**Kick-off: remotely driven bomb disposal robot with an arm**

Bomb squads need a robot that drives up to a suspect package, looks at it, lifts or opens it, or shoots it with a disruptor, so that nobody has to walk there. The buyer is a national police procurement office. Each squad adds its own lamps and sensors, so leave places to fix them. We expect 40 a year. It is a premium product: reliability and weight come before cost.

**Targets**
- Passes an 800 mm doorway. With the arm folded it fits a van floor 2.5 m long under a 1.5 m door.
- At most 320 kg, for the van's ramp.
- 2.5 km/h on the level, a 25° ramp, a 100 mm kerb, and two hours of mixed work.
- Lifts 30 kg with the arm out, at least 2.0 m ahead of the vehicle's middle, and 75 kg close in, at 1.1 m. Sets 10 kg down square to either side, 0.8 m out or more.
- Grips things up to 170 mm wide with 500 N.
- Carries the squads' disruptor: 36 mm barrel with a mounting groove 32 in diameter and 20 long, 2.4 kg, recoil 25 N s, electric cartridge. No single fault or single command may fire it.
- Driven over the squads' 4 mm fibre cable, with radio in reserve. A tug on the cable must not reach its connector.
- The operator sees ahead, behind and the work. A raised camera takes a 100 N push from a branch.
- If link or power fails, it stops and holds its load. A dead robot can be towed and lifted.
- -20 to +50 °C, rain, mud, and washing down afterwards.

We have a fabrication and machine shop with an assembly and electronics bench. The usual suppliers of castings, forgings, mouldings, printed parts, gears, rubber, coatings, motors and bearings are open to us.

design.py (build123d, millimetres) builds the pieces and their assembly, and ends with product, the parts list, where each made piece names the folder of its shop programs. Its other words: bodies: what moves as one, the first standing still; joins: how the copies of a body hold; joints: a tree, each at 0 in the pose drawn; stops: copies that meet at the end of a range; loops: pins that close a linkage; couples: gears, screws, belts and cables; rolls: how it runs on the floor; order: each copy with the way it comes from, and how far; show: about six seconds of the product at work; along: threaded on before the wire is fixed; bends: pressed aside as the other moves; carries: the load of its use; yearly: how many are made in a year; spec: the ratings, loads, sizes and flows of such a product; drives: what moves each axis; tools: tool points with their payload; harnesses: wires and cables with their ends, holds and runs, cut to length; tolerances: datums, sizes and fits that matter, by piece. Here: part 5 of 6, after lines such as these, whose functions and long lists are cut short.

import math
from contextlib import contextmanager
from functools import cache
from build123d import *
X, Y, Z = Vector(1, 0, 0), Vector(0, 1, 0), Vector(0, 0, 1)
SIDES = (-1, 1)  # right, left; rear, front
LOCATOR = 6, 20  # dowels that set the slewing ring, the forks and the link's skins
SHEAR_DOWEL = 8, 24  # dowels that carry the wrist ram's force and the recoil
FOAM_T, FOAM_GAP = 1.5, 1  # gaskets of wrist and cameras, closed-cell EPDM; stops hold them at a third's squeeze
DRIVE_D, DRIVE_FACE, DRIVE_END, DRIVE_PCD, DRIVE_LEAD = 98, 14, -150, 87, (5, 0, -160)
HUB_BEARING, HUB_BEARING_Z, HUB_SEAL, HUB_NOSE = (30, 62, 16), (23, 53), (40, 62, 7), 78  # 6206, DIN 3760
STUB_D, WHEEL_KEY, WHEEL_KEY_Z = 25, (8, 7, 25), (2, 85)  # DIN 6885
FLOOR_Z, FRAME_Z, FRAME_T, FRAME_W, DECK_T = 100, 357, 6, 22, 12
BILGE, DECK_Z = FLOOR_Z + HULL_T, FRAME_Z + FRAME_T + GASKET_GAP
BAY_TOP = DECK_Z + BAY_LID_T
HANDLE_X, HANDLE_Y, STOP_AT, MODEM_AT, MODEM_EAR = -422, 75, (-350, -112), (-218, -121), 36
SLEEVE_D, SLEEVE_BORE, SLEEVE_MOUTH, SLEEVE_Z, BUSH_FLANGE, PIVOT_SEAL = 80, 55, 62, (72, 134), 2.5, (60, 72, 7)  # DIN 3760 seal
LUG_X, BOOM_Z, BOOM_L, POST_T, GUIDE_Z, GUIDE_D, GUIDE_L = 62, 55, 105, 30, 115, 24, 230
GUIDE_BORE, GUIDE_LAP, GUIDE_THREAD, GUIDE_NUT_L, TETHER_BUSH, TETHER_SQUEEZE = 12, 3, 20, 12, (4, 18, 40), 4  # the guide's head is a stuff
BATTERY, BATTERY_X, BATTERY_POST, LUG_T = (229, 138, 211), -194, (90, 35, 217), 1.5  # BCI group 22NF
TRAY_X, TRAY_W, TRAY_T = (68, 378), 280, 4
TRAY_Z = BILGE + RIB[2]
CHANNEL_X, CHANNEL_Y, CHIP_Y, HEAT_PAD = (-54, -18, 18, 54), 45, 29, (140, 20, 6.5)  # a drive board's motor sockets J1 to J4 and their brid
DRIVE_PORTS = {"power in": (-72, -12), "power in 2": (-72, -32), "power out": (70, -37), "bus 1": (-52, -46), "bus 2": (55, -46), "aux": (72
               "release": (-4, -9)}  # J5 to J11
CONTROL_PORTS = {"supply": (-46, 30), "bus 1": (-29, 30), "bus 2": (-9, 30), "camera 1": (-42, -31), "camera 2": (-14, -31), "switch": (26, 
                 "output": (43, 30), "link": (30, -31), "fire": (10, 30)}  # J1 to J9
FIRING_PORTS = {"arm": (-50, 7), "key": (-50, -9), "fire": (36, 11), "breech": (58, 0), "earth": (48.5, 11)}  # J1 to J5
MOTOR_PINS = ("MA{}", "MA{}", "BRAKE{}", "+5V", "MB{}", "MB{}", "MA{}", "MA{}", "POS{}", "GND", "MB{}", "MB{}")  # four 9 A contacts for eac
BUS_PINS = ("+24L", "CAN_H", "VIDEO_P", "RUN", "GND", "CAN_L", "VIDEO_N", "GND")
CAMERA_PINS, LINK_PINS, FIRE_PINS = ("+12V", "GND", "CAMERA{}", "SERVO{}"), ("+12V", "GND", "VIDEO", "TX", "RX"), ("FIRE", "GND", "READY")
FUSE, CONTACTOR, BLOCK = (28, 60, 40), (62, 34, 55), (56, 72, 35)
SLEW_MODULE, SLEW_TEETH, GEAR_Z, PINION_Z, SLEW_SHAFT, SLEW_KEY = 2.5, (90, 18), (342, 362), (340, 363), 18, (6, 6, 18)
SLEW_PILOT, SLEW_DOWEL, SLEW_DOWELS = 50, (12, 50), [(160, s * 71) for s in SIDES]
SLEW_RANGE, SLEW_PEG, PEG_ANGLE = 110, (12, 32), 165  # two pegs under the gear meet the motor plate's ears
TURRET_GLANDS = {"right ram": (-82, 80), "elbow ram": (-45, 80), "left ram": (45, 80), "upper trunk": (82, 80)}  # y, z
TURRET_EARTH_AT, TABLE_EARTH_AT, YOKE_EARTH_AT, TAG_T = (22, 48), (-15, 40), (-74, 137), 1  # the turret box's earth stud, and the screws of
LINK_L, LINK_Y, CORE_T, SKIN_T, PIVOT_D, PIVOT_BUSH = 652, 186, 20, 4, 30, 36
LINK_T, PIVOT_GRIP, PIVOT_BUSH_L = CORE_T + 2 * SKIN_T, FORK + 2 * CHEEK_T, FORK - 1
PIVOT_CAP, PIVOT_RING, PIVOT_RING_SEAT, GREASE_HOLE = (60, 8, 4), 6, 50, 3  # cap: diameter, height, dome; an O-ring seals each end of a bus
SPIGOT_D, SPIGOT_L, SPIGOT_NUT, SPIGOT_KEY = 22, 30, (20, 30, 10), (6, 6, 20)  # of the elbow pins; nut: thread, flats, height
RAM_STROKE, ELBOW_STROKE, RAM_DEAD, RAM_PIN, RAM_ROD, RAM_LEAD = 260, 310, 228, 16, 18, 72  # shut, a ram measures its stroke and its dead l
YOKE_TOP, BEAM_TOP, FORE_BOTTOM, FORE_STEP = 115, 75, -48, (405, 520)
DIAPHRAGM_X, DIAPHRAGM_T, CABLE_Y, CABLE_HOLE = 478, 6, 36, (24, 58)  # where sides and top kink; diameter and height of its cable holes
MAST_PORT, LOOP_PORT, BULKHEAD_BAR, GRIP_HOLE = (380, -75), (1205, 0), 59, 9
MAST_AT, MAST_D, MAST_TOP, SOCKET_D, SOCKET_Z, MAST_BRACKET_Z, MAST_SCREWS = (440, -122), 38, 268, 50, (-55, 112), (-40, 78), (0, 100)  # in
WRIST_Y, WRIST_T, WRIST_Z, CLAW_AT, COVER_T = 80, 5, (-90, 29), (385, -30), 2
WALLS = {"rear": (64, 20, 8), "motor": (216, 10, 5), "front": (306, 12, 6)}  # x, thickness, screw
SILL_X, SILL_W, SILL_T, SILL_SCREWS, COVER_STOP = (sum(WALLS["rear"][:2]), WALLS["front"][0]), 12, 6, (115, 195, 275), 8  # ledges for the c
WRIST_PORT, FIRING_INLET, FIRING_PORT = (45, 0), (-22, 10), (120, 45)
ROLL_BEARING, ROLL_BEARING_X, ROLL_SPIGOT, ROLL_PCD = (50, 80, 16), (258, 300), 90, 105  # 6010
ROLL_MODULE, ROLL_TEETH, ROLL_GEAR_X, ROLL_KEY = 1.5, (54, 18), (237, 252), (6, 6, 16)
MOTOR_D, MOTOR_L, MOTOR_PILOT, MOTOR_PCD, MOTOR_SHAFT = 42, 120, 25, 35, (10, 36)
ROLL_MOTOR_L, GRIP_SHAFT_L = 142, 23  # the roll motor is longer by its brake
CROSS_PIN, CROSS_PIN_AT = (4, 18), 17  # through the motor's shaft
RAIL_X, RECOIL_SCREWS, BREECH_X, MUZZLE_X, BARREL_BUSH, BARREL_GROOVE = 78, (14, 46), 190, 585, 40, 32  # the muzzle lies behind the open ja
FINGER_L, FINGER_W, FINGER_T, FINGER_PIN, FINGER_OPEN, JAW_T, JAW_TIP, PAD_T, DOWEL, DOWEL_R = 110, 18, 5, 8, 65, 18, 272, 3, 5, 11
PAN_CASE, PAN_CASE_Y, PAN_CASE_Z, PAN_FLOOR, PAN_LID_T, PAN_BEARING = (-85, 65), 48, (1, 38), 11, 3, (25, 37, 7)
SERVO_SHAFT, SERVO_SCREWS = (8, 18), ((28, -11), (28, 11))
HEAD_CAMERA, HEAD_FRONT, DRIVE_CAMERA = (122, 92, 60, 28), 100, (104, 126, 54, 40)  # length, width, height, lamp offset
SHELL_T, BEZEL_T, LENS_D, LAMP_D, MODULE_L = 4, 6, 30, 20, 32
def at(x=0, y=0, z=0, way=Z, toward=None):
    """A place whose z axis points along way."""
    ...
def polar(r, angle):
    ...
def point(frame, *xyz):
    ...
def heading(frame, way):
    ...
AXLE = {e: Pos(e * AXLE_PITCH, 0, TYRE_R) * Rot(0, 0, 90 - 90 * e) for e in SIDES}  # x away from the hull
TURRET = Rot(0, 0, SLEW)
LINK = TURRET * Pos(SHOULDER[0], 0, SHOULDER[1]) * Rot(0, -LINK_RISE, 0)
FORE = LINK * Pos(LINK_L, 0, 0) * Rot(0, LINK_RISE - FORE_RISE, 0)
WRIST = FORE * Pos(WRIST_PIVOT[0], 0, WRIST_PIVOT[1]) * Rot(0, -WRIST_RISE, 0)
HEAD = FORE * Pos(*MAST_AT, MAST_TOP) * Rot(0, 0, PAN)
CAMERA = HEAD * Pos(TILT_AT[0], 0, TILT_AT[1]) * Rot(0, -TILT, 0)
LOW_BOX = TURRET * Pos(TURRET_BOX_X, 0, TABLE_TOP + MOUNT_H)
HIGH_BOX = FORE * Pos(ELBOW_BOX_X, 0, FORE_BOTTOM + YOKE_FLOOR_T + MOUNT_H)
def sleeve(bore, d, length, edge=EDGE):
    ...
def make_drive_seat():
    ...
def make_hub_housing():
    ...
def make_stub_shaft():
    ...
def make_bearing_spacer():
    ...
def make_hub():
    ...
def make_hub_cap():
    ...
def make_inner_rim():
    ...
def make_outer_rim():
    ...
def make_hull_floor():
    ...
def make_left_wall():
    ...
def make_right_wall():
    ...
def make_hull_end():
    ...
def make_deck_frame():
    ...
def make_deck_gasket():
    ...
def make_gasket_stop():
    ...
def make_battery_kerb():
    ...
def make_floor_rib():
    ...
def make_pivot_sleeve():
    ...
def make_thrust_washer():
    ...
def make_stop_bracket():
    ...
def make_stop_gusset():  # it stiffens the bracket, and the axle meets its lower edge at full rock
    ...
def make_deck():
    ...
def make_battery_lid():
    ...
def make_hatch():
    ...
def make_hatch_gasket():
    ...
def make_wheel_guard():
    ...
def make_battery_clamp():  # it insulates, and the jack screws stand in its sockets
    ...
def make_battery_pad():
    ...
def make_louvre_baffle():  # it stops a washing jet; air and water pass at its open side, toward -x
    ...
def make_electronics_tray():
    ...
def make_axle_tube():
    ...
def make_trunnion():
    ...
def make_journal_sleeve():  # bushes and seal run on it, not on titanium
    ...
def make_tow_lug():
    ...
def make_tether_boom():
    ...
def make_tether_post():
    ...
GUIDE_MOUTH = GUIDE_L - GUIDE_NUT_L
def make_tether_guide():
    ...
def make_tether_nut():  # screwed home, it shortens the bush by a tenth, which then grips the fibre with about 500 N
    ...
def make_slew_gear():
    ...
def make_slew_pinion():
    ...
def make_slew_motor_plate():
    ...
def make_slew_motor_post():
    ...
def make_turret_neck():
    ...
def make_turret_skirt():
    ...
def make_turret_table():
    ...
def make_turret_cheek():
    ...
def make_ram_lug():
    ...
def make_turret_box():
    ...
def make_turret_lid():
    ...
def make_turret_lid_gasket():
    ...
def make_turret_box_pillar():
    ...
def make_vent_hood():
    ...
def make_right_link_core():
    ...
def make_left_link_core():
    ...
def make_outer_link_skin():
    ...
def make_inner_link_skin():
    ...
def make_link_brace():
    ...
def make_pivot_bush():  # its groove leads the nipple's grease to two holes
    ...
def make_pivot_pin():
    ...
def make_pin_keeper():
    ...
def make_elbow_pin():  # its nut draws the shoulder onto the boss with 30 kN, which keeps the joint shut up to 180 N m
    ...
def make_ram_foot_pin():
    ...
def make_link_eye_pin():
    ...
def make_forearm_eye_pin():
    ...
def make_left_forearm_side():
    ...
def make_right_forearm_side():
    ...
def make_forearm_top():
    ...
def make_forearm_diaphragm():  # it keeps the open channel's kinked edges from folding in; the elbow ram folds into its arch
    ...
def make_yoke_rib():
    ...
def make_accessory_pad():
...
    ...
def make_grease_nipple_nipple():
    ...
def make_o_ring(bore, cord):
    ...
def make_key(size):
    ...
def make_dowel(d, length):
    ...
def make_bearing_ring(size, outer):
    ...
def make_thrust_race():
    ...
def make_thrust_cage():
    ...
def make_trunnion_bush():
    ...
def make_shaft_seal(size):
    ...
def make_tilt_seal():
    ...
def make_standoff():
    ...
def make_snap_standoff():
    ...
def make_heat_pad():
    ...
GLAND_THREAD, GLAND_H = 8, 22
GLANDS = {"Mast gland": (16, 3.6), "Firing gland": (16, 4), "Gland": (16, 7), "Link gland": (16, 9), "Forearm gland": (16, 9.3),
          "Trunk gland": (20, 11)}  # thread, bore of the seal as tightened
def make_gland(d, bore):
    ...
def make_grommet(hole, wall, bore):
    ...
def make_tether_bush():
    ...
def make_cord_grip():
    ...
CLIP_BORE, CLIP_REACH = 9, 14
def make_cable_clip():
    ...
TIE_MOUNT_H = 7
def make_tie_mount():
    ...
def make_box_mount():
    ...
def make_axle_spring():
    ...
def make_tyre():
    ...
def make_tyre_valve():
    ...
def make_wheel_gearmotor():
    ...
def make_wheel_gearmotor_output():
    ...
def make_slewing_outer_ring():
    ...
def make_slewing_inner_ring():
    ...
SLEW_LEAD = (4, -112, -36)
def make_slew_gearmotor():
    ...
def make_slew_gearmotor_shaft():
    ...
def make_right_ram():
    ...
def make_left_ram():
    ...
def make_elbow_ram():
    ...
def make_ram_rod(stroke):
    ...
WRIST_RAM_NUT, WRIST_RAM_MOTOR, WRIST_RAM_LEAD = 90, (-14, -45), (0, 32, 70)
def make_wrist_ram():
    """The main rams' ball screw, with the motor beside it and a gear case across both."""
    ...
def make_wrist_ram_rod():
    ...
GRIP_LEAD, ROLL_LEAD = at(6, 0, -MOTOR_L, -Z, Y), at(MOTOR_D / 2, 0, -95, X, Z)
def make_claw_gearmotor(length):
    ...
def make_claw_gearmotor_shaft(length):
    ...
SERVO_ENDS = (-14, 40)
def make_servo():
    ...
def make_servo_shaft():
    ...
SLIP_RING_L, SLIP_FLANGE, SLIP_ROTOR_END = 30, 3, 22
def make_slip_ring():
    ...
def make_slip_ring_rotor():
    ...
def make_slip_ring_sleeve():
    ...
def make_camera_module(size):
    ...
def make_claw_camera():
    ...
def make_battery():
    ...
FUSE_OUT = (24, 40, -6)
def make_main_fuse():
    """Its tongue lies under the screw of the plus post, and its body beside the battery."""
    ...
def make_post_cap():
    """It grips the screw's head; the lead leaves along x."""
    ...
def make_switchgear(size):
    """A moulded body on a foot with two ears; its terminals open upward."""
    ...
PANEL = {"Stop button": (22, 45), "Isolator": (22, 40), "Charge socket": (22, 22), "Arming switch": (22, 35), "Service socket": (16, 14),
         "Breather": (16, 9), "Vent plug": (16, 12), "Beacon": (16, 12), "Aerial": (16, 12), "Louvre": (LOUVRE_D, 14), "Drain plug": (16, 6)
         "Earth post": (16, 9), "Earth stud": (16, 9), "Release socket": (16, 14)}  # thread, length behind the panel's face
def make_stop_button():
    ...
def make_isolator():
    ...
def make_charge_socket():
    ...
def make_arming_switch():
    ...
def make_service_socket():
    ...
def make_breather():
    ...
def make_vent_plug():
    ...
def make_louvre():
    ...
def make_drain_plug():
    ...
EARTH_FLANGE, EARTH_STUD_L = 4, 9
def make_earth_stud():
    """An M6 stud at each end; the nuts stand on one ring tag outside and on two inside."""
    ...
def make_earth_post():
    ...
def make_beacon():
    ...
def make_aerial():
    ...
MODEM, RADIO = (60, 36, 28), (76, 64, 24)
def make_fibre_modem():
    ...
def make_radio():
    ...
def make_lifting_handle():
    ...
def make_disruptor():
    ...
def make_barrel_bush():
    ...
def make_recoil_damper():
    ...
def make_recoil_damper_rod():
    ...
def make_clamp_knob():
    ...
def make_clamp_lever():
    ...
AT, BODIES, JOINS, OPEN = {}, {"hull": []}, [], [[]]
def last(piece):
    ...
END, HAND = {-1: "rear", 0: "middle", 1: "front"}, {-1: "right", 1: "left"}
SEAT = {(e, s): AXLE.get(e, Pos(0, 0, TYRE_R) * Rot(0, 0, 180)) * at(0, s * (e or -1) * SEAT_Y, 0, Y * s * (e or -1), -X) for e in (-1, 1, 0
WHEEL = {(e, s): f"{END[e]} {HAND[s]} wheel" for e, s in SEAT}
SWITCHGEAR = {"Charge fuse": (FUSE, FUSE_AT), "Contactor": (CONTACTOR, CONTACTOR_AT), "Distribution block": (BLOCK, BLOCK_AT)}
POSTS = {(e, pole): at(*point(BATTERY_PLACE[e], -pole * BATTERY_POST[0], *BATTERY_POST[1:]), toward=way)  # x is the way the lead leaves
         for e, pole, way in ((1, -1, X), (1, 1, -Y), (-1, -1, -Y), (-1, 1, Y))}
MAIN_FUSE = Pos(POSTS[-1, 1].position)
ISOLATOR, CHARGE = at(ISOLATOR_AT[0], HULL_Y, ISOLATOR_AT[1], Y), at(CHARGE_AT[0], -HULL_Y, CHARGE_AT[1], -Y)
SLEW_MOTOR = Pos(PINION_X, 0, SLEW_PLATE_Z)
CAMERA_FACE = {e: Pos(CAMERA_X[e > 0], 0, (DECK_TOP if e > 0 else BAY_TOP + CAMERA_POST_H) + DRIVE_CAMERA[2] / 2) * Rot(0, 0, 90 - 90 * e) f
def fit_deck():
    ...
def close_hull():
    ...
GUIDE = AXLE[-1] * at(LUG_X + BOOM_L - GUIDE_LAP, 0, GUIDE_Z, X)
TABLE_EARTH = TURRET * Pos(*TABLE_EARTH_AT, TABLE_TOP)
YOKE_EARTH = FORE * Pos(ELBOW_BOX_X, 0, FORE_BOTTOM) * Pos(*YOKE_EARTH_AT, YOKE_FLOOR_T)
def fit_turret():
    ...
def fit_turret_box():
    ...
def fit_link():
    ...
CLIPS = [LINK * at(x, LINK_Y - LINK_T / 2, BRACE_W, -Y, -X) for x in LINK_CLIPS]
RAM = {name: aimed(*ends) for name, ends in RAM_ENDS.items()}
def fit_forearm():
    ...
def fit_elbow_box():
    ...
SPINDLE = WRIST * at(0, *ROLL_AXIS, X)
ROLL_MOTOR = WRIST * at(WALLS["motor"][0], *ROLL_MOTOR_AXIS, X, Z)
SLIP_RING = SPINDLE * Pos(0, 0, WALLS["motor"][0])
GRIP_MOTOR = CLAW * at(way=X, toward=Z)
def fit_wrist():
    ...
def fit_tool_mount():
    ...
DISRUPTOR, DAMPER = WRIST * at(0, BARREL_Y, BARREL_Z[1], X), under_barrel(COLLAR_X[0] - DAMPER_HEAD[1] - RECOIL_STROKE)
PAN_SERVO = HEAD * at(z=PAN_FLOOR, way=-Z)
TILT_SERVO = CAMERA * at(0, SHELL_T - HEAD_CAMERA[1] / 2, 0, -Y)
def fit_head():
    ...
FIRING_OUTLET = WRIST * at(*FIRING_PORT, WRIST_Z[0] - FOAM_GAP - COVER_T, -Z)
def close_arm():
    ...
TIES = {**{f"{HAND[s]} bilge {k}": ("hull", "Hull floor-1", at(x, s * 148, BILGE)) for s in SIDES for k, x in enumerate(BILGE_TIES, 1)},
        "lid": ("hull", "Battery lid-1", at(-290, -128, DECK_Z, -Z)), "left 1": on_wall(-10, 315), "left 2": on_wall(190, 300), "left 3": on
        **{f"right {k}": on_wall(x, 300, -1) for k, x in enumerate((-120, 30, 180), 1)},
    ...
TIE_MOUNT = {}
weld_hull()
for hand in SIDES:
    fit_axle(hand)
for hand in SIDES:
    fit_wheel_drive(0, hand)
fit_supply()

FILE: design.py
fit_deck()
fit_turret()
fit_turret_box()
close_hull()
fit_link()
fit_forearm()
fit_elbow_box()
fit_wrist()
fit_tool_mount()
fit_head()
close_arm()


def copies(piece, solid):
    return [place * solid for place in AT[piece]]


# Wiring
# Rails   +24B  two 12 V 55 Ah batteries in series, 100 A fuse on the plus post, isolator; 15 A fuse for the charging lead
#         +24M  motors and brakes, through the contactor; two 30 A feeds for each side's wheels, one for the arm, 15 A on from turret to elbow
#         +24L  logic, 5 A fuse, carried on the bus with CAN and balanced video
#         RUN   +24L through the stop button and the watchdog's relay; it holds the contactor, and on each drive board the brakes' supply and the bridges' enable
#         +12V  2 A from each control board for cameras, modem and radio;  +5V  0.5 A on each board for its chips and the position sensors
#         RELEASE  24 V from outside, through the release socket and diodes straight to the six wheel brakes: a dead robot is towed with it, and brakes when the plug is pulled
#         EARTH    no supply: it joins earth post, both boxes, forearm, turret, hull, the firing line's screen and the barrel; coats are masked under its studs and tags
# Drive board 1   right middle, rear and front wheel (15 A, 30 A peak, 25 A blades), slew motor (5 A, 7.5 A blade)
# Drive board 2   left front, rear and middle wheel
# Drive board 3   right, elbow and left ram (8 A, 10 A blades), beacon on the fourth brake output
# Drive board 4   wrist ram (5 A, 7.5 A blade), roll motor (3 A, 4 A blade), grip motor through the slip ring (4 A, 5 A blade), pan and tilt servos (2 A blade),
#                 and ARM for the firing board on the fourth brake output
#                 each motor's brake (2 A fuse a board) and absolute encoder or stroke sensor share its cable and plug
# Control board 1 driving cameras, fibre modem, tilt sensor, and the stop button: all drives stop, the brakes fall in and the firing board is emptied
# Control board 2 claw camera, head camera, radio, and FIRE; one serial wire to each camera works its lamps and zoom, and the servos
# Firing board    arming key, and the screened line to the breech, which runs on the far side of the forearm from the motors' leads; both its cores bleed to EARTH
HARNESSES = []

FREE_LENGTHS = {  # from hold to hold, in the order of the runs
    "Battery link": [130], "Battery leads": [200, 160, 210, 250, 215], "Fuse to isolator": [195], "Isolator to contactor": [205], "Contactor to block": [115],
    "Logic feed": [80], "Charging": [180, 130, 145], "Right power 1": [325], "Right power 2": [355], "Left power 1": [105], "Left power 2": [105],
    "Logic power": [235], "Contactor coil": [110], "Control bus": [95], "Hull bus": [320], "Trunk": [235, 210, 365, 130, 135, 140, 160, 105],
    "Middle right wheel": [165], "Rear right wheel": [410, 165, 145, 345], "Front right wheel": [410],
    "Middle left wheel": [165], "Rear left wheel": [410, 165, 145, 345], "Front left wheel": [410], "Brake release": [120, 215, 140], "Slew motor": [245],
    "Front camera": [95, 300], "Battery lid": [95, 60, 195, 135, 95, 470, 151, 151, 275, 265, 285], "Tether": [810, 435],
    "Right ram": [155, 270], "Elbow ram": [155, 275], "Left ram": [155, 295], "Beacon": [135], "Upper trunk": [90, 210, 270, 227, 250, 220, 195, 135, 130, 200],
    "Turret strap": [105], "Forearm strap": [140], "Firing earth": [290],
    "Elbow bus": [85], "Service": [110], "Arming key": [140], "Arm": [225], "Fire": [130], "Radio": [200], "Aerial": [145],
    "Forearm": [230, 195, 165, 220, 210, 255, 190, 135, 125, 130, 252, 155, 115, 265, 160, 115], "Firing line": [165, 210, 260, 190, 135, 125, 130, 245, 185, 350, 265],
    "Grip motor": [75], "Mast": [210, 265, 146, 126, 80, 175, 32, 80, 135, 32, 36, 130, 115]}


def spots(frame, *points):
    return [list(point(frame, *p)) for p in points]


def end(copy, by, place, **more):
    return {"on": copy, "by": by, "at": list(place.position), "out": list(heading(place, Z)), "row": list(heading(place, X)), **more}


def drive_port(board, name, **more):
    """name: a port, or a channel's number; the channels' plugs are loaded after threading."""
    if name in DRIVE_PORTS:
        return {"board": f"Drive board-{board}", "ref": f"J{len(CHANNEL_X) + 1 + list(DRIVE_PORTS).index(name)}", **more}
    return {"board": f"Drive board-{board}", "ref": f"J{name}", "fitted_in_place": True, "keyed": "marker sleeves", **more}


def control_port(board, name, **more):
    return {"board": f"Control board-{board}", "ref": f"J{1 + list(CONTROL_PORTS).index(name)}", **more}


def firing_port(name, **more):
    return {"board": "Firing board-1", "ref": f"J{1 + list(FIRING_PORTS).index(name)}", **more}


def ties(r, *names, beside=0):
    """r: half the bundle's diameter."""
    return {name: {"tie": TIE_MOUNT[name], "at": list(point(TIES[name][2], 0, beside, TIE_MOUNT_H + r)), "along": list(heading(TIES[name][2], X))} for name in names}


def hold(place, **what):
    return {"at": list(place.position), "along": list(heading(place, Z)), **what}


def gland(piece, number):
    return hold(AT[piece][number - 1] * Pos(0, 0, (GLAND_H - GLAND_THREAD) / 2), by=f"{piece}-{number}")


def cord_grip(number):
    return hold(AT["Cord grip"][number - 1] * Pos(0, 0, -2), by=f"Cord grip-{number}")


def harness(name, after, ends, holds, runs, wires=(), cables=()):
    """runs: (cover, end or hold, points, end or hold, ...)."""
    lengths, laid = iter(FREE_LENGTHS.get(name, ())), []
    for cover, *way, last_stop in runs:
        via = [word for stop in way for word in ([stop, next(lengths, 0)] if isinstance(stop, str) else [list(stop)])]
        laid.append({"via": via + [last_stop], **({"cover": cover} if cover else {})})
    HARNESSES.append({"name": name, "after": after, "ends": ends, "holds": holds, "runs": laid, "wires": list(wires), "cables": list(cables)})


def jumper(name, after, a, b, cores, *points, cover=None):
    harness(name, after, {"a": a, "b": b}, {}, [(cover, "a", *points, "b")], wires("a", "b", cores))


def wires(a, b, cores):
    """Pin to pin; cores: (pin, net, size and colour, amps)."""
    return [[net, f"{a}.{pin}", f"{b}.{pin}", size, amps] for pin, net, size, amps in cores]


def motor_cores(n, size, amps, brake=True, fine="AWG24 flex", contacts=1):
    """(net, pin on the board, pin at the motor, size and colour, amps); contacts: how many each motor lead takes."""
    leads = {"MA{}": (size + " red", amps / contacts), "BRAKE{}": (fine + " yellow", 0.35), "+5V": (fine + " orange", 0.03), "POS{}": (fine + " white", 0.01),
             "GND": (fine + " black", 0.4), "MB{}": (size + " blue", amps / contacts)}
    used = [(net, pin) for net in leads if brake or net != "BRAKE{}" for pin in [k for k, name in enumerate(MOTOR_PINS, 1) if name == net][:contacts]]
    return [(net.format(n), pin, k, *leads[net]) for k, (net, pin) in enumerate(used, 1)]


def motor_wires(a, b, *motor, **more):
    return [[net, f"{a}.{pin}", f"{b}.{far}", size, amps] for net, pin, far, size, amps in motor_cores(*motor, **more)]


def motor_cable(a, b, n, amps=15, d=9, brake=True, contacts=4):
    cores = [[net, str(far), str(pin), colour.strip(), load] for net, pin, far, colour, load in motor_cores(n, "0.75 mm2", amps, brake, "", contacts)]
    return {"kind": f"{len(cores)}x0.25 robot cable", "d": d, "from": a, "to": b, "cores": cores}  # hybrid: the motor's cores are heavier


def fine_cores(nets, amps, colours=("red", "black", "yellow", "white", "green")):
    return [(pin, net, "AWG26 flex " + colour, amps if pin < 3 else 0.02) for pin, (net, colour) in enumerate(zip(nets, colours), 1)]


def pair(plus, minus, amps, size="AWG22 flex"):
    return [(1, plus, size + " red", amps), (2, minus, size + (" black" if minus == "GND" else " brown"), amps)]


def camera_cores(n):
    return fine_cores([net.format(n) for net in CAMERA_PINS], 0.45)


def heavy(net, colour="red"):
    return [(1, net, "25 mm2 silicone " + colour, 100)]


POWER = [(1, "GND", "AWG12 silicone black", 30), (2, "+24M", "AWG12 silicone red", 30)]
UPPER_POWER = [(1, "GND", "AWG16 silicone black", 11), (2, "+24F>+24M", "AWG16 silicone brown", 11)]
BUS = [(pin, net, ("AWG22 flex " if pin in (1, 4, 5) else "AWG26 flex ") + colour, {1: 3, 4: 0.2, 5: 3}.get(pin, 0.05))
       for pin, (net, colour) in enumerate(zip(BUS_PINS, ("red", "yellow", "white", "orange", "black", "green", "brown")), 1)]
BUS_RAILS, BUS_PAIRS = ([core for core in BUS if size in core[2]] for size in ("AWG22", "AWG26"))
THREADED = {"fitted_in_place": True}
EARTH_CORE, EARTH_STRAP = ([(1, "EARTH", size + " silicone green-yellow", 0.1)] for size in ("AWG20", "2.5 mm2"))


def earth_tag(piece, number, layer, way, **more):
    """A ring tag on an earth stud: layer 0 lies outside, 1 and 2 inside; the wire leaves along way, in the stud's axes."""
    z, side = (-PANEL[piece][1] - (layer - 1) * TAG_T, -Z) if layer else (EARTH_FLANGE, Z)
    return end(f"{piece}-{number}", "ring M6", AT[piece][number - 1] * at(z=z, way=way, toward=side), **more)


def bus_cable(a, b):
    """CAN and video as two twisted pairs; the screen's drain takes the plug's last pin."""
    return {"kind": "2x2x0.14 screened robot cable", "d": 4, "from": a, "to": b, "cores": [[net, str(pin), str(pin), size.split()[-1], amps] for pin, net, size, amps in BUS_PAIRS]}


def wire_supply():
    def post(e, pole, **more):
        return end(f"Battery-{1 + (e < 0)}", "ring M6", POSTS[e, pole] * at(way=X, toward=Z), **more)

    def terminal(piece, x, y, **more):
        size, spot = SWITCHGEAR[piece]
        return end(piece + "-1", "ferrule", at(spot[0] + x, spot[1] + y, TRAY_Z + TRAY_T + size[2], Z, Y), **more)

    def isolator(x):
        return end("Isolator-1", "ferrule", ISOLATOR * at(x, 0, -PANEL["Isolator"][1], -Z))

    fuses, ready, z = "Distribution block", "Battery-2", BILGE + BATTERY_POST[2] + 5
    later = {"after": ready}
    jumper("Battery link", "Battery-1", post(1, 1), post(-1, -1, **later), heavy("MID"), (BATTERY_X, -146, z))
    harness("Battery leads", "Battery-1",
            {"plus": end("Main fuse-1", "ferrule", MAIN_FUSE * at(*FUSE_OUT, X), after="Main fuse-1"), "minus": post(1, -1),
             "fuse": terminal("Charge fuse", 0, 20, **later), "block": terminal(fuses, 19, 28, **later)},
            {name: tie | later for name, tie in ties(8, "left 1", "left 2").items()},
            [(None, "plus", "left 1"), (None, "minus", "left 1"), ("ties", "left 1", "left 2"),
             (None, "left 2", (265, 146, 258), (340, 112, 215), "fuse"), (None, "left 2", (255, 143, 250), (308, 120, 200), "block")],
            wires("plus", "fuse", heavy("+24B")) + wires("minus", "block", heavy("GND", "black")))
    jumper("Fuse to isolator", ready, terminal("Charge fuse", 0, -20), isolator(5.5), heavy("+24B"), (335, 55, 240), (300, 80, 288))
    jumper("Isolator to contactor", ready, isolator(-5.5), terminal("Contactor", 20, 7), heavy("+24S"), (290, 60, 285), (338, 25, 225))
    jumper("Contactor to block", "@electronics", terminal("Contactor", -20, 7), terminal(fuses, 19, -10), heavy("+24M"), (304, 50, 210))
    jumper("Logic feed", "@electronics", terminal("Contactor", 0, 9), terminal(fuses, 19, -28), [(1, "+24S", "4 mm2 silicone red", 5)], (322, 42, 198))
    harness("Charging", ready, {"socket": end("Charge socket-1", "solder", CHARGE * at(z=-PANEL["Charge socket"][1], way=-Z), pitch=8),
                                "fuse": terminal("Charge fuse", 0, 0), "block": terminal(fuses, 19, 10)},
            {"fork": hold(at(325, 30, 262, Y))}, [("ties", "socket", "fork"), (None, "fork", (345, 74, 215), "fuse"), (None, "fork", (318, 92, 215), "block")],
            [["+24B", "socket.1", "fuse.1", "2.5 mm2 silicone red", 10], ["GND", "socket.2", "block.1", "2.5 mm2 silicone black", 10]])
    for k, port in enumerate(("power in", "power in 2")):  # the two plugs of a board are in parallel, and may be swapped
        jumper(f"Right power {k + 1}", "@electronics", terminal(fuses, 19 * k - 19, -27, pitch=7), drive_port(1, port, keyed="marker sleeves"), POWER,
               (262 + 14 * k, 10, 205), (235 + 10 * k, -68 - 18 * k, 195), (140, -74 - 20 * k, 185), cover="ties")
        jumper(f"Left power {k + 1}", "@electronics", terminal(fuses, 0, 18 * k - 9, pitch=7), drive_port(2, port, keyed="marker sleeves"), POWER, (270, 76 + 20 * k, 192))
    jumper("Logic power", "@electronics", terminal(fuses, -19, -9, pitch=7), control_port(1, "supply"), pair("+24L", "GND", 4, "AWG20 flex"),
           (264, 50, 178), (266, -90, 168), cover="twisted")
    jumper("Contactor coil", "@electronics", terminal("Contactor", -10, -9, pitch=8), control_port(1, "output"), pair("RUN", "GND", 0.2, "AWG24 flex"), (296, -12, 195), cover="twisted")
    jumper("Control bus", "@electronics", control_port(1, "bus 1"), drive_port(1, "bus 2"), BUS, (257, -104, 175), cover="twisted")
    jumper("Hull bus", "@electronics", drive_port(1, "bus 1"), drive_port(2, "bus 2"), BUS, (100, -118, 165), (80, -85, 160), (75, 0, 155), (92, 85, 168), cover="twisted")
    harness("Trunk", last("Turret box pillar"),
            {"block": terminal(fuses, -19, 27, pitch=7, **later), "hull bus": drive_port(2, "bus 1", **later),
             "power": drive_port(3, "power in", **THREADED), "bus": drive_port(3, "bus 1", **THREADED),
             "hull earth": earth_tag("Earth stud", 1, 1, -X, **later), "earth": earth_tag("Earth stud", 2, 1, -X, **THREADED)},
            ties(5.5, "left 3") | {"table": gland("Trunk gland", 1), "box": gland("Trunk gland", 2)},
            [(None, "block", (255, 130, 215), "left 3"), ("ties", "hull bus", (215, 125, 205), "left 3"),
             ("sleeve", "left 3", (35, 110, 280), (0, 30, 310), (0, 0, 380), "table", *spots(LOW_BOX, (118, 0, 55)), "box"),
             (None, "box", *spots(LOW_BOX, (14, -40, 78)), "power"), ("ties", "box", *spots(LOW_BOX, (15, -22, 72), (32, -50, 58)), "bus"),
             (None, "hull earth", (190, 152, 215), "left 3"), (None, "box", *spots(LOW_BOX, (28, -8, 66), (42, -12, 48)), "earth")],
            wires("block", "power", POWER) + wires("hull bus", "bus", BUS_RAILS) + wires("hull earth", "earth", EARTH_CORE), [bus_cable("hull bus", "bus")])


def wire_wheels():
    def motor(e, s):
        return end(f"Wheel gearmotor-{1 + list(SEAT).index((e, s))}", "lead", SEAT[e, s] * at(*DRIVE_LEAD, X))

    ready, channel = TIE_MOUNT["left 3"], {(0, -1): 1, (-1, -1): 2, (1, -1): 3, (1, 1): 2, (-1, 1): 3, (0, 1): 4}
    for (e, s), n in channel.items():
        bore = spots(AXLE[e], (-60, e * s * 6, 0), (-150, e * s * 5, 0)) if e else []
        holds = ties(4.5, *(f"{HAND[s]} bilge {k}" for k in (1, 2, 3))) if e < 0 else {}
        way = {-1: [(-352, s * 45, 205), (-346, s * 112, 175), (-315, s * 145, 135), *holds, (125, s * 140, 165), (155, s * 80, 235), (160, s * 25, 210)],
               0: [(90, s * 17, 208)], 1: [(320, s * 5 - 8, 228), (225, s * 15, 222)]}[e]
        harness(WHEEL[e, s].capitalize(), ready, {"motor": motor(e, s), "plug": drive_port(1 + (s > 0), n)}, holds, [(None, "motor", *bore, *way, "plug")],
                cables=[motor_cable("motor", "plug", n)])
    socket, release = AT["Release socket"][0] * at(z=-PANEL["Release socket"][1], way=-Z), pair("RELEASE", "GND", 1.1)
    harness("Brake release", "Battery-2", {"socket": end("Release socket-1", "solder", socket, pitch=3), "right": drive_port(1, "release", keyed="marker sleeves"),
                                           "left": drive_port(2, "release", keyed="marker sleeves")}, {"fork": hold(at(215, 70, 262, Y + Z))},
            [("ties", "socket", "fork"), ("twisted", "fork", (190, -45, 205), "right"), ("twisted", "fork", (190, 55, 205), "left")],
            [[net, f"socket.{pin + 1 + s}", f"{HAND[s]}.{pin}", size, amps] for s in SIDES for pin, net, size, amps in release])
    harness("Slew motor", "@deck", {"motor": end("Slew gearmotor-1", "lead", SLEW_MOTOR * at(*SLEW_LEAD, X)), "plug": drive_port(1, 4)}, {},
            [(None, "motor", (205, -95, 275), (234, -35, 220), "plug")], cables=[motor_cable("motor", "plug", 4, 5, 6.5, brake=False, contacts=1)])


def wire_deck():
    def camera(e):
        return end(f"Drive camera module-{1 + (e > 0)}", "JST GH 4", CAMERA_FACE[e] * at(-MODULE_L, way=-X), **THREADED)

    def slack(e):
        return spots(CAMERA_FACE[e], (-58, 22, 4), (-76, 22, 12))

    keyed = {"keyed": "marker sleeves"}
    harness("Front camera", "Cord grip-4", {"camera": camera(1), "video": control_port(1, "camera 1", **keyed)}, {"shell": cord_grip(4)},
            [("sleeve", "camera", *slack(1), "shell", *spots(AT["Cord grip"][1], (0, 0, -DECK_T)), (360, -85, 240), "video")], wires("camera", "video", camera_cores(1)))
    shut = {"after": "@battery lid"}
    wall = {name: tie | shut for name, tie in ties(2.5, "right 1", "right 2", "right 3").items()}
    loop = (-325, -140, 310), (-310, -140, 200), (-250, -140, 165), (-195, -145, 260)  # slack to lay the lid aside
    harness("Battery lid", TIE_MOUNT["lid"],
            {"camera": camera(-1), "stop": end("Stop button-1", "screw", at(*STOP_AT, BAY_TOP - PANEL["Stop button"][1], -Z), pitch=8),
             "modem": end("Fibre modem-1", "JST PH 5", at(*MODEM_AT, BAY_TOP, -Z)), "video": control_port(1, "camera 2", **shut, **keyed),
             "switch": control_port(1, "switch", **shut), "link": control_port(1, "link", **shut)}, {"shell": cord_grip(3), "grip": cord_grip(1)} | ties(2.5, "lid") | wall,
            [("sleeve", "camera", *slack(-1), "shell", "grip", (-300, -40, 338), (-262, -100, 348), "lid"), ("twisted", "stop", (-350, -132, 305), (-335, -130, 345), "lid"),
             ("twisted", "modem", (-240, -124, 343), "lid"), ("braid", "lid", *loop, *wall),
             ("twisted", "right 3", (250, -115, 262), (325, -100, 215), "video"), ("twisted", "right 3", (275, -80, 240), "switch"),
             ("twisted", "right 3", (250, -110, 268), (320, -75, 220), "link")],
            wires("camera", "video", camera_cores(2)) + wires("stop", "switch", pair("+24L", "LOOP", 0.25)) + wires("modem", "link", fine_cores(LINK_PINS, 0.25)))
    harness("Tether", "Tether bush-1",
            {"modem": end("Fibre modem-1", "LC", at(MODEM_AT[0] - MODEM[0] / 2, MODEM_AT[1], BAY_TOP + 20, -X)),
             "reel": {"by": "open", "at": [-1060, -70, 4], "out": [1, 0, 0]}},
            {"guide": hold(GUIDE * at(z=GUIDE_MOUTH - GUIDE_NUT_L - TETHER_SQUEEZE), by="Tether bush-1")},
            [(None, "modem", (-320, -112, 440), (-385, -80, 512), (-480, -45, 525), (-600, -15, 460), (-655, 0, 360), *spots(GUIDE, (0, 0, 5)), "guide", *spots(GUIDE, (0, 0, GUIDE_L + 15)), (-1005, -10, 250), (-1005, -55, 50), "reel")],
            cables=[{"kind": "light blue fibre", "d": 4, "from": "modem", "to": "reel"}])


def wire_turret():
    ready = "Link eye pin-2"
    for n, (name, copy, s) in enumerate((("right ram", "Right ram-1", 1), ("elbow ram", "Elbow ram-1", -1), ("left ram", "Left ram-1", -1)), 1):
        y = TURRET_GLANDS[name][0]
        harness(name.capitalize(), ready, {"plug": drive_port(3, n), "ram": end(copy, "lead", RAM[name] * at(0, s * 40, RAM_LEAD, Y * s))}, {"gland": gland("Gland", n)},
                [("sleeve", "plug", *spots(LOW_BOX, (-18, (y + CHANNEL_X[n - 1]) / 2, 80)), "gland", *spots(TURRET, (50, y, 620), (110, y - 20 * s * (n == 1) + 30 * s * (n == 2), 630)), "ram")],
                motor_wires("plug", "ram", n, "1 mm2 flex", 8))
    jumper("Beacon", ready, drive_port(3, "aux"), end("Beacon-1", "lead", AT["Beacon"][0] * at(z=-PANEL["Beacon"][1], way=-Z)),
           pair("BRAKE4", "GND", 0.1, "AWG24 flex"), *spots(LOW_BOX, (-15, 98, 58)))
    clips = {f"clip {k}": hold(place * at(0, CLIP_REACH, CLIP_BORE / 2 + 2, X), by=f"Cable clip-{k}") for k, place in enumerate(CLIPS, 1)}
    harness("Upper trunk", last("Elbow box pillar"),
            {"power out": drive_port(3, "power out", **THREADED), "bus out": drive_port(3, "bus 2", **THREADED),
             "power in": drive_port(4, "power in", **THREADED), "bus in": drive_port(4, "bus 2", **THREADED),
             "earth out": earth_tag("Earth stud", 2, 2, X, **THREADED), "earth in": earth_tag("Earth post", 1, 1, -X, **THREADED)},
            {"turret": gland("Link gland", 1), "elbow": gland("Link gland", 2)} | clips | ties(4.5, "yoke"),
            [(None, "power out", *spots(LOW_BOX, (28, 76, 68)), "turret"), ("ties", "bus out", *spots(LOW_BOX, (28, 42, 58), (8, 64, 76)), "turret"),
             ("sleeve", "turret", *spots(TURRET, (45, 100, 575), (25, 150, 615)), "clip 1", "clip 2", *spots(LINK, (500, 145, 10), (570, 125, 15)), "yoke",
              *spots(FORE, (150, 102, -58), (185, 92, -20)), "elbow"),
             (None, "elbow", *spots(HIGH_BOX, (45, 66, 56), (-45, 46, 65)), "power in"), ("ties", "elbow", *spots(HIGH_BOX, (48, 55, 62), (52, 18, 58)), "bus in"),
             (None, "earth out", *spots(LOW_BOX, (35, 58, 48), (15, 74, 64)), "turret"), (None, "elbow", *spots(HIGH_BOX, (40, 70, 68), (-55, 55, 80)), "earth in")],
            wires("power out", "power in", UPPER_POWER) + wires("bus out", "bus in", BUS_RAILS) + wires("earth out", "earth in", EARTH_CORE), [bus_cable("bus out", "bus in")])
    jumper("Turret strap", last("Turret box pillar"), earth_tag("Earth stud", 2, 0, X), end("Turret table-1", "ring M4", TABLE_EARTH * at(way=Y, toward=Z)), EARTH_STRAP,
           *spots(TABLE_EARTH, (-8, 35, 32)))
    jumper("Forearm strap", last("Elbow box pillar"), earth_tag("Earth post", 1, 0, X), end("Yoke floor-1", "ring M4", YOKE_EARTH * at(way=X, toward=Z)), EARTH_STRAP,
           *spots(YOKE_EARTH, (-4, 0, 80), (8, 0, 35), (24, 0, 14)))


def wire_elbow_box():
    def behind(piece, by, **more):
        return end(piece + "-1", by, AT[piece][0] * at(z=-PANEL[piece][1], way=-Z), **more)

    ready, radio = "@elbow box", AT["Radio"][0]
    jumper("Elbow bus", ready, drive_port(4, "bus 1"), control_port(2, "bus 1"), BUS, *spots(HIGH_BOX, (-40, -5, 62)), cover="twisted")
    jumper("Service", ready, behind("Service socket", "solder", pitch=2), control_port(2, "bus 2"), BUS, *spots(HIGH_BOX, (-25, -40, 74)), cover="twisted")
    jumper("Arming key", ready, behind("Arming switch", "solder", pitch=8), firing_port("key"), pair("FUSED", "KEYED", 0.15, "AWG24 flex"),
           *spots(HIGH_BOX, (-25, -85, 90)), cover="twisted")
    jumper("Arm", ready, drive_port(4, "aux", keyed="marker sleeves"), firing_port("arm", keyed="marker sleeves"), pair("BRAKE4>ARM", "GND", 0.15, "AWG24 flex"),
           *spots(HIGH_BOX, (40, 10, 52), (-30, -70, 52)), cover="twisted")
    jumper("Fire", ready, control_port(2, "fire"), firing_port("fire"), fine_cores(FIRE_PINS, 0.02), *spots(HIGH_BOX, (14, -35, 55), (32, -75, 55)), cover="twisted")
    jumper("Firing earth", ready, earth_tag("Earth post", 1, 2, -Y), firing_port("earth"), EARTH_CORE, *spots(HIGH_BOX, (-60, 70, 112), (10, 0, 80), (45, -80, 62)))
    jumper("Radio", ready, control_port(2, "link"), end("Radio-1", "JST PH 5", radio * at(0, -6, 0, -Z)), fine_cores(LINK_PINS, 0.5),
           *spots(HIGH_BOX, (-20, -80, 90)), cover="twisted")
    harness("Aerial", "Radio-1", {"radio": end("Radio-1", "SMA", radio * at(0, 7, 0, -Z)), "aerial": behind("Aerial", "SMA")}, {},
            [(None, "radio", *spots(HIGH_BOX, (-27, -22, 92)), "aerial")], cables=[{"kind": "RG316 coax", "d": 2.5, "from": "radio", "to": "aerial"}])


def beam_ties(s, r):
    return ties(r, *(f"{HAND[s]} {name}" for name in ("beam 1", "beam 2", "bulkhead 1", "beam 3", "beam 4", "bulkhead 2")))


def along_beam(s):
    first, *others = beam_ties(s, 0)
    return [first, *spots(FORE, (DIAPHRAGM_X, s * CABLE_Y, CABLE_HOLE[1])), *others]


def wire_forearm():
    ready, keyed = "Grommet-1", {"keyed": "marker sleeves", **THREADED}
    harness("Forearm", ready,
            {"ram plug": drive_port(4, 1), "roll plug": drive_port(4, 2), "grip plug": drive_port(4, 3), "video": control_port(2, "camera 2", **keyed),
             "ram": end("Wrist ram-1", "Micro-Fit 2x3", RAM["wrist ram"] * at(*WRIST_RAM_LEAD)), "roll": end("Roll gearmotor-1", "solder", ROLL_MOTOR * ROLL_LEAD, pitch=2.5),
             "ring": end("Slip ring-1", "solder", SLIP_RING * at(z=-SLIP_RING_L, way=-Z), pitch=2.5),
             "camera": end("Claw camera-1", "M8 4", AT["Claw camera"][0] * at(way=-X), **THREADED)},
            {"box": gland("Forearm gland", 1), "wrist": gland("Gland", 4), "top": cord_grip(6)} | beam_ties(1, 4.5),
            [("ties", name + " plug", *spots(HIGH_BOX, (min(x + 15, 45), 78, 105)), "box") for name, x in zip(("ram", "roll", "grip"), CHANNEL_X)] + [
                ("twisted", "video", *spots(HIGH_BOX, (15, -25, 105)), "box"),
                ("sleeve", "box", *along_beam(1), *spots(WRIST, (0, WRIST_PORT[0], 26)), "wrist"),
                ("braid", "left beam 3", *spots(FORE, (945, 40, 30)), "ram"),
                ("sleeve", "left bulkhead 2", *spots(FORE, (*LOOP_PORT, BEAM_TOP - 20)), "top", *spots(WRIST, (-35, 25, 110), (10, 55, 115), (50, 20, 108)), "camera"),
                ("ties", "wrist", *spots(WRIST, (140, 20, 10), (135, -35, 15)), "roll"), ("ties", "wrist", "ring")],
            motor_wires("ram plug", "ram", 1, "AWG18 flex", 5) + motor_wires("roll plug", "roll", 2, "AWG22 flex", 3) + motor_wires("grip plug", "ring", 3, "AWG20 flex", 4, brake=False)
            + wires("video", "camera", [core for core in camera_cores(2) if core[1] != "CAMERA2"]),
            [{"kind": "75 ohm micro coax", "d": 1.6, "from": "video", "to": "camera", "cores": [["CAMERA2", "3", "3", "yellow", 0.02]]}])  # its screen shares the GND pin
    harness("Firing line", ready, {"plug": firing_port("breech", **THREADED), "breech": end("Disruptor-1", "screw", DISRUPTOR * at(z=BREECH_X, way=-Z), pitch=8)},
            {"box": gland("Firing gland", 1), "wrist": gland("Firing gland", 2), "cover": hold(FIRING_OUTLET * Pos(0, 0, -COVER_T / 2), by=ready)} | beam_ties(-1, 2) | ties(2, "rail"),
            [(None, "plug", *spots(HIGH_BOX, (42, -75, 100)), "box", *along_beam(-1), *spots(WRIST, (-25, -55, 26), (5, -35, 26)), "wrist",
              *spots(WRIST, (145, 0, -5), (128, 42, -45)), "cover", *spots(WRIST, (135, 85, -165), (110, 160, -185), (70, 185, -130)), "rail",
              *spots(WRIST, (62, 190, 30), (105, 212, 85)), "breech")],
            cables=[{"kind": "3x0.14 screened robot cable", "d": 4, "from": "plug", "to": "breech",  # at both ends the screen goes on the third core's pin; at the breech that is the case
                     "cores": [["LINE_A", "1", "1", "white", 0.1], ["LINE_B", "2", "2", "brown", 0.1], ["EARTH", "3", "3", "green", 0.1]]}])
    coil = [(*polar(8, 120 * k), WALLS["motor"][0] + SLIP_ROTOR_END + 8 + 4 * k) for k in range(4)]
    jumper("Grip motor", "@claw", end("Claw gearmotor-1", "solder", GRIP_MOTOR * GRIP_LEAD, pitch=2.5), end("Slip ring rotor-1", "solder", SLIP_RING * at(z=SLIP_ROTOR_END), pitch=2.5),
           [(far, net, size, amps) for net, _, far, size, amps in motor_cores(3, "AWG22 flex", 4, brake=False)], *spots(SPINDLE, *coil[::-1]))


def wire_head():
    def servo(number, place, x):
        return end(f"Servo-{number}", "JST PH 3", place * at(x, 0, -14, X if x > 0 else -X), **THREADED)

    chain = fine_cores(("MA4", "GND", "SERVO1"), 1.7, ("orange", "blue", "white"))
    feeds = (f"supply.{1 + MOTOR_PINS.index('MA{}')}", f"supply.{1 + MOTOR_PINS.index('GND')}", "plug.4")
    harness("Mast", "@pan case",
            {"plug": control_port(2, "camera 1", keyed="marker sleeves", **THREADED), "supply": drive_port(4, 4), "pan": servo(1, PAN_SERVO, SERVO_ENDS[0]), "tilt": servo(2, TILT_SERVO, SERVO_ENDS[1]),
             "camera": end("Head module-1", "JST GH 4", CAMERA * at(HEAD_FRONT - MODULE_L, way=-X), **THREADED)},
            {"box": gland("Mast gland", 1), "top": cord_grip(5), "mast": hold(FORE * at(MAST_AT[0] - MAST_D / 2 - 2, MAST_AT[1], 148), tie="Mast-1"),
             "case": cord_grip(7), "lid": cord_grip(8), "shell": cord_grip(9), "pan fork": hold(HEAD * at(-50, 6, 25, X), body="head"),
             "tilt fork": hold(CAMERA * at(10, HEAD_PORT[1], -5, X), body="camera")} | ties(2, "to mast"),
            [("twisted", "plug", *spots(HIGH_BOX, (-10, -88, 105)), "box"), ("twisted", "supply", *spots(HIGH_BOX, (35, 60, 85), (35, -50, 112)), "box"),
             ("sleeve", "box", "to mast", *spots(FORE, (350, -75, 88)), "top", *spots(FORE, (395, -100, 128)),
              "mast", *spots(HEAD, (-82, 0, -55)), "case", "pan fork", *spots(HEAD, (-15, 27, 18)), "lid", *spots(HEAD, (25, -5, 65), (60, 0, 48)), "shell", "tilt fork"),
             ("twisted", "pan fork", "pan"), ("twisted", "tilt fork", *spots(CAMERA, (35, 28, -15), (62, 10, -18), (60, -18, -15)), "tilt"),
             ("twisted", "tilt fork", *spots(CAMERA, (30, 25, 15), (35, -5, 18), (45, -5, 0)), "camera")],
            [[net, feed, f"pan.{pin}", size, amps] for feed, (pin, net, size, amps) in zip(feeds, chain)] + wires("pan", "tilt", chain)
            + wires("plug", "camera", camera_cores(1)[:3]) + [["SERVO1", "tilt.3", "camera.4", *chain[2][2:]]])


wire_supply()
wire_wheels()
wire_deck()
wire_turret()
wire_elbow_box()
wire_forearm()
wire_head()

if __name__ == "__main__":
    assembly = Compound(children=[
        *copies("Hull floor", make_hull_floor()),  # Hull floor
        *copies("Floor rib", make_floor_rib()),  # Floor rib
        *copies("Battery kerb", make_battery_kerb()),  # Battery kerb
        *copies("Right wall", make_right_wall()),  # Right wall
        *copies("Left wall", make_left_wall()),  # Left wall
        *copies("Hull end", make_hull_end()),  # Hull end
        *copies("Pivot sleeve", make_pivot_sleeve()),  # Pivot sleeve
        *copies("Stop bracket", make_stop_bracket()),  # Stop bracket
        *copies("Stop gusset", make_stop_gusset()),  # Stop gusset
        *copies("Drive seat", make_drive_seat()),  # Drive seat
        *copies("Deck frame", make_deck_frame()),  # Deck frame
        *copies("Trunnion bush", make_trunnion_bush()),  # Trunnion bush
        *copies("Pivot seal", make_shaft_seal(PIVOT_SEAL)),  # Pivot seal
        *copies("Louvre", make_louvre()),  # Louvre
        *copies("Louvre baffle", make_louvre_baffle()),  # Louvre baffle
        *copies("Axle spring", make_axle_spring()),  # Axle spring
        *copies("Axle tube", make_axle_tube()),  # Axle tube
        *copies("Trunnion", make_trunnion()),  # Trunnion
        *copies("Tow lug", make_tow_lug()),  # Tow lug
        *copies("Journal sleeve", make_journal_sleeve()),  # Journal sleeve
        *copies("Hub housing", make_hub_housing()),  # Hub housing
        *copies("Hub bearing outer ring", make_bearing_ring(HUB_BEARING, outer=True)),  # Hub bearing outer ring
        *copies("Hub bearing inner ring", make_bearing_ring(HUB_BEARING, outer=False)),  # Hub bearing inner ring
        *copies("Stub shaft", make_stub_shaft()),  # Stub shaft
        *copies("Bearing spacer", make_bearing_spacer()),  # Bearing spacer
        *copies("Wheel key", make_key(WHEEL_KEY)),  # Wheel key
        *copies("Hub seal", make_shaft_seal(HUB_SEAL)),  # Hub seal
        *copies("Wheel gearmotor", make_wheel_gearmotor()),  # Wheel gearmotor
        *copies("Wheel gearmotor output", make_wheel_gearmotor_output()),  # Wheel gearmotor output
        *copies("Hub", make_hub()),  # Hub
        *copies("Thrust washer", make_thrust_washer()),  # Thrust washer
        *copies("Trunnion nut", make_trunnion_nut()),  # Trunnion nut
        *copies("Electronics tray", make_electronics_tray()),  # Electronics tray
        *copies("Standoff", make_standoff()),  # Standoff
        *copies("Snap standoff", make_snap_standoff()),  # Snap standoff
        *copies("Heat pad", make_heat_pad()),  # Heat pad
        *copies("Drive board", make_drive_board()),  # Drive board
        *copies("Control board", make_control_board()),  # Control board
        *copies("Charge fuse", make_switchgear(FUSE)),  # Charge fuse
        *copies("Contactor", make_switchgear(CONTACTOR)),  # Contactor
        *copies("Distribution block", make_switchgear(BLOCK)),  # Distribution block
        *copies("Tie mount", make_tie_mount()),  # Tie mount
        *copies("Isolator", make_isolator()),  # Isolator
        *copies("Charge socket", make_charge_socket()),  # Charge socket
        *copies("Release socket", make_service_socket()),  # Release socket
        *copies("Earth stud", make_earth_stud()),  # Earth stud
        *copies("Battery", make_battery()),  # Battery
        *copies("Main fuse", make_main_fuse()),  # Main fuse

        *copies("Post cap", make_post_cap()),  # Post cap
        *copies("Drain plug", make_drain_plug()),  # Drain plug
        *copies("Battery clamp", make_battery_clamp()),  # Battery clamp
        *copies("Battery pad", make_battery_pad()),  # Battery pad
        *copies("Gasket stop", make_gasket_stop()),  # Gasket stop
        *copies("Deck gasket", make_deck_gasket()),  # Deck gasket
        *copies("Battery lid", make_battery_lid()),  # Battery lid
        *copies("Lifting handle", make_lifting_handle()),  # Lifting handle
        *copies("Stop button", make_stop_button()),  # Stop button
        *copies("Vent plug", make_vent_plug()),  # Vent plug
        *copies("Fibre modem", make_fibre_modem()),  # Fibre modem
        *copies("Cord grip", make_cord_grip()),  # Cord grip
        *copies("Deck", make_deck()),  # Deck
        *copies("Dowel", make_dowel(*LOCATOR)),  # Dowel
        *copies("Slew dowel", make_dowel(*SLEW_DOWEL)),  # Slew dowel
        *copies("Slew peg", make_dowel(*SLEW_PEG)),  # Slew peg
        *copies("Slewing outer ring", make_slewing_outer_ring()),  # Slewing outer ring
        *copies("Slewing inner ring", make_slewing_inner_ring()),  # Slewing inner ring
        *copies("Slew gear", make_slew_gear()),  # Slew gear
        *copies("Slew motor plate", make_slew_motor_plate()),  # Slew motor plate
        *copies("Slew gearmotor", make_slew_gearmotor()),  # Slew gearmotor
        *copies("Slew gearmotor shaft", make_slew_gearmotor_shaft()),  # Slew gearmotor shaft
        *copies("Slew key", make_key(SLEW_KEY)),  # Slew key
        *copies("Slew pinion", make_slew_pinion()),  # Slew pinion
        *copies("Slew motor post", make_slew_motor_post()),  # Slew motor post
        *copies("Turret neck", make_turret_neck()),  # Turret neck
        *copies("Turret skirt", make_turret_skirt()),  # Turret skirt
        *copies("Turret table", make_turret_table()),  # Turret table
        *copies("Turret cheek", make_turret_cheek()),  # Turret cheek
        *copies("Ram lug", make_ram_lug()),  # Ram lug
        *copies("Trunk gland", make_gland(*GLANDS["Trunk gland"])),  # Trunk gland
        *copies("Camera post", make_camera_post()),  # Camera post
        *copies("Drive camera shell", make_drive_camera_shell()),  # Drive camera shell
        *copies("Drive camera gasket", make_drive_camera_gasket()),  # Drive camera gasket
        *copies("Drive camera bezel", make_drive_camera_bezel()),  # Drive camera bezel
        *copies("Drive camera module", make_camera_module(DRIVE_CAMERA)),  # Drive camera module
        *copies("Lens hood", make_lens_hood()),  # Lens hood
        *copies("Box mount", make_box_mount()),  # Box mount
        *copies("Turret box", make_turret_box()),  # Turret box
        *copies("Gland", make_gland(*GLANDS["Gland"])),  # Gland
        *copies("Link gland", make_gland(*GLANDS["Link gland"])),  # Link gland
        *copies("Vent hood", make_vent_hood()),  # Vent hood
        *copies("Turret box pillar", make_turret_box_pillar()),  # Turret box pillar
        *copies("Hatch gasket", make_hatch_gasket()),  # Hatch gasket
        *copies("Hatch", make_hatch()),  # Hatch
        *copies("Wheel guard", make_wheel_guard()),  # Wheel guard
        *copies("Inner rim", make_inner_rim()),  # Inner rim
        *copies("Outer rim", make_outer_rim()),  # Outer rim
        *copies("Tyre valve", make_tyre_valve()),  # Tyre valve
        *copies("Tyre", make_tyre()),  # Tyre
        *copies("Hub cap", make_hub_cap()),  # Hub cap
        *copies("Tether boom", make_tether_boom()),  # Tether boom
        *copies("Tether post", make_tether_post()),  # Tether post
        *copies("Tether guide", make_tether_guide()),  # Tether guide
        *copies("Tether bush", make_tether_bush()),  # Tether bush
        *copies("Tether nut", make_tether_nut()),  # Tether nut
        *copies("Link brace", make_link_brace()),  # Link brace
        *copies("Right link core", make_right_link_core()),  # Right link core
        *copies("Pivot bush", make_pivot_bush()),  # Pivot bush
        *copies("Link dowel", make_dowel(LOCATOR[0], LINK_T)),  # Link dowel
        *copies("Inner link skin", make_inner_link_skin()),  # Inner link skin
        *copies("Outer link skin", make_outer_link_skin()),  # Outer link skin
        *copies("Left link core", make_left_link_core()),  # Left link core
        *copies("Cable clip", make_cable_clip()),  # Cable clip
        *copies("Pivot pin", make_pivot_pin()),  # Pivot pin
        *copies("Pin keeper", make_pin_keeper()),  # Pin keeper
        *copies("Pivot ring", make_o_ring(PIVOT_BUSH, PIVOT_RING)),  # Pivot ring
        *copies("Grease nipple", make_grease_nipple_nipple()),  # Grease nipple
        *copies("Elbow pin", make_elbow_pin()),  # Elbow pin
        *copies("Elbow key", make_key(SPIGOT_KEY)),  # Elbow key
        *copies("Elbow nut", make_elbow_nut()),  # Elbow nut
        *copies("Left ram", make_left_ram()),  # Left ram
        *copies("Ram rod", make_ram_rod(RAM_STROKE)),  # Ram rod
        *copies("Elbow ram", make_elbow_ram()),  # Elbow ram
        *copies("Elbow ram rod", make_ram_rod(ELBOW_STROKE)),  # Elbow ram rod
        *copies("Ram foot pin", make_ram_foot_pin()),  # Ram foot pin
        *copies("Cross tube", make_cross_tube()),  # Cross tube
        *copies("Forearm lug", make_forearm_lug()),  # Forearm lug
        *copies("Right forearm side", make_right_forearm_side()),  # Right forearm side
        *copies("Left forearm side", make_left_forearm_side()),  # Left forearm side
        *copies("Forearm top", make_forearm_top()),  # Forearm top
        *copies("Forearm diaphragm", make_forearm_diaphragm()),  # Forearm diaphragm
        *copies("Accessory pad", make_accessory_pad()),  # Accessory pad
        *copies("Yoke rib", make_yoke_rib()),  # Yoke rib
        *copies("Forearm stay", make_forearm_stay()),  # Forearm stay
        *copies("Yoke floor", make_yoke_floor()),  # Yoke floor
        *copies("Rear rail", make_rear_rail()),  # Rear rail
        *copies("Nose tube", make_nose_tube()),  # Nose tube
        *copies("Elbow boss", make_elbow_boss()),  # Elbow boss
        *copies("Mast foot", make_mast_foot()),  # Mast foot
        *copies("Mast bracket", make_mast_bracket()),  # Mast bracket
        *copies("Mast socket", make_mast_socket()),  # Mast socket
        *copies("Wrist bush", make_wrist_bush()),  # Wrist bush
        *copies("Bulkhead", make_bulkhead()),  # Bulkhead
        *copies("Wrist ram", make_wrist_ram()),  # Wrist ram
        *copies("Wrist ram rod", make_wrist_ram_rod()),  # Wrist ram rod
        *copies("Wrist ram spacer", make_wrist_ram_spacer()),  # Wrist ram spacer
        *copies("Wrist ram pin", make_wrist_ram_pin()),  # Wrist ram pin
        *copies("Forearm eye pin", make_forearm_eye_pin()),  # Forearm eye pin
        *copies("Right ram", make_right_ram()),  # Right ram
        *copies("Link eye pin", make_link_eye_pin()),  # Link eye pin
        *copies("Elbow box", make_elbow_box()),  # Elbow box
        *copies("Firing board", make_firing_board()),  # Firing board
        *copies("Firing gland", make_gland(*GLANDS["Firing gland"])),  # Firing gland
        *copies("Mast gland", make_gland(*GLANDS["Mast gland"])),  # Mast gland
        *copies("Forearm gland", make_gland(*GLANDS["Forearm gland"])),  # Forearm gland
        *copies("Service socket", make_service_socket()),  # Service socket
        *copies("Breather", make_breather()),  # Breather
        *copies("Earth post", make_earth_post()),  # Earth post
        *copies("Arming switch", make_arming_switch()),  # Arming switch
        *copies("Elbow box pillar", make_elbow_box_pillar()),  # Elbow box pillar
        *copies("Wrist front wall", make_wrist_front_wall()),  # Wrist front wall
        *copies("Roll housing", make_roll_housing()),  # Roll housing
        *copies("Roll bearing outer ring", make_bearing_ring(ROLL_BEARING, outer=True)),  # Roll bearing outer ring
        *copies("Roll bearing inner ring", make_bearing_ring(ROLL_BEARING, outer=False)),  # Roll bearing inner ring
        *copies("Roll spindle", make_roll_spindle()),  # Roll spindle
        *copies("Roll key", make_key(ROLL_KEY)),  # Roll key
        *copies("Roll gear", make_roll_gear()),  # Roll gear
        *copies("Palm", make_palm()),  # Palm
        *copies("Claw gearmotor", make_claw_gearmotor(MOTOR_L)),  # Claw gearmotor
        *copies("Claw gearmotor shaft", make_claw_gearmotor_shaft(GRIP_SHAFT_L)),  # Claw gearmotor shaft
        *copies("Lead screw", make_lead_screw()),  # Lead screw
        *copies("Rack nut", make_rack_nut()),  # Rack nut
        *copies("Cross pin", make_dowel(*CROSS_PIN)),  # Cross pin
        *copies("Thrust race", make_thrust_race()),  # Thrust race
        *copies("Thrust cage", make_thrust_cage()),  # Thrust cage
        *copies("Nose block", make_nose_block()),  # Nose block
        *copies("Finger sector", make_finger_sector()),  # Finger sector
        *copies("Drive link", make_drive_link()),  # Drive link
        *copies("Finger dowel", make_dowel(DOWEL, 28)),  # Finger dowel
        *copies("Jaw", make_jaw()),  # Jaw
        *copies("Jaw pad", make_jaw_pad()),  # Jaw pad
        *copies("Idler link", make_idler_link()),  # Idler link
        *copies("Jaw pin", make_jaw_pin()),  # Jaw pin
        *copies("Palm plate", make_palm_plate()),  # Palm plate
        *copies("Palm pin", make_palm_pin()),  # Palm pin
        *copies("Gear guard", make_gear_guard()),  # Gear guard
        *copies("Wrist motor wall", make_wrist_motor_wall()),  # Wrist motor wall
        *copies("Roll gearmotor", make_claw_gearmotor(ROLL_MOTOR_L)),  # Roll gearmotor
        *copies("Roll gearmotor shaft", make_claw_gearmotor_shaft(MOTOR_SHAFT[1])),  # Roll gearmotor shaft
        *copies("Roll pinion", make_roll_pinion()),  # Roll pinion
        *copies("Pinion bridge", make_pinion_bridge()),  # Pinion bridge
        *copies("Slip ring", make_slip_ring()),  # Slip ring
        *copies("Slip ring rotor", make_slip_ring_rotor()),  # Slip ring rotor
        *copies("Slip ring sleeve", make_slip_ring_sleeve()),  # Slip ring sleeve
        *copies("Wrist rear wall", make_wrist_rear_wall()),  # Wrist rear wall
        *copies("Wrist crank", make_wrist_crank()),  # Wrist crank
        *copies("Camera bridge", make_camera_bridge()),  # Camera bridge
        *copies("Claw camera", make_claw_camera()),  # Claw camera
        *copies("Right wrist plate", make_right_wrist_plate()),  # Right wrist plate
        *copies("Left wrist plate", make_left_wrist_plate()),  # Left wrist plate
        *copies("Wrist sill", make_wrist_sill()),  # Wrist sill
        *copies("Shear dowel", make_dowel(*SHEAR_DOWEL)),  # Shear dowel
        *copies("Tool arm", make_tool_arm()),  # Tool arm
        *copies("Wrist pin", make_wrist_pin()),  # Wrist pin
        *copies("Crank pin", make_crank_pin()),  # Crank pin
        *copies("Tool rail", make_tool_rail()),  # Tool rail
        *copies("Barrel clamp", make_barrel_clamp()),  # Barrel clamp
        *copies("Clamp lever", make_clamp_lever()),  # Clamp lever
        *copies("Clamp knob", make_clamp_knob()),  # Clamp knob
        *copies("Disruptor", make_disruptor()),  # Disruptor
        *copies("Recoil collar", make_recoil_collar()),  # Recoil collar
        *copies("Recoil collar cap", make_recoil_collar_cap()),  # Recoil collar cap
        *copies("Recoil damper", make_recoil_damper()),  # Recoil damper
        *copies("Recoil damper rod", make_recoil_damper_rod()),  # Recoil damper rod
        *copies("Barrel bush", make_barrel_bush()),  # Barrel bush
        *copies("Mast", make_mast()),  # Mast
        *copies("Mast block", make_mast_block()),  # Mast block
        *copies("Pan case", make_pan_case()),  # Pan case
        *copies("Pan gasket", make_pan_gasket()),  # Pan gasket
        *copies("Pan bearing outer ring", make_bearing_ring(PAN_BEARING, outer=True)),  # Pan bearing outer ring
        *copies("Pan bearing inner ring", make_bearing_ring(PAN_BEARING, outer=False)),  # Pan bearing inner ring
        *copies("Servo", make_servo()),  # Servo
        *copies("Servo shaft", make_servo_shaft()),  # Servo shaft
        *copies("Pan lid", make_pan_lid()),  # Pan lid
        *copies("Head cowl", make_head_cowl()),  # Head cowl
        *copies("Head shell", make_head_shell()),  # Head shell
        *copies("Head gasket", make_head_gasket()),  # Head gasket
        *copies("Tilt seal", make_tilt_seal()),  # Tilt seal
        *copies("Head bezel", make_head_bezel()),  # Head bezel
        *copies("Head module", make_camera_module(HEAD_CAMERA)),  # Head module
        *copies("Head cheek", make_head_cheek()),  # Head cheek
        *copies("Tilt dowel", make_dowel(SERVO_SHAFT[0], 20)),  # Tilt dowel
        *copies("Wrist bottom cover", make_wrist_bottom_cover()),  # Wrist bottom cover
        *copies("Wrist gasket", make_wrist_gasket()),  # Wrist gasket
        *copies("Cover stop", sleeve(4.1, COVER_STOP, FOAM_GAP, 0)),  # Cover stop
        *copies("Grommet", make_grommet(12, COVER_T, 4)),  # Grommet
        *copies("Wrist top cover", make_wrist_top_cover()),  # Wrist top cover
        *copies("Belly cover", make_belly_cover()),  # Belly cover
        *copies("Turret lid", make_turret_lid()),  # Turret lid
        *copies("Turret lid gasket", make_turret_lid_gasket()),  # Turret lid gasket
        *copies("Beacon", make_beacon()),  # Beacon
        *copies("Elbow lid", make_elbow_lid()),  # Elbow lid
        *copies("Elbow lid gasket", make_elbow_lid_gasket()),  # Elbow lid gasket
        *copies("Aerial", make_aerial()),  # Aerial
        *copies("Radio", make_radio()),  # Radio
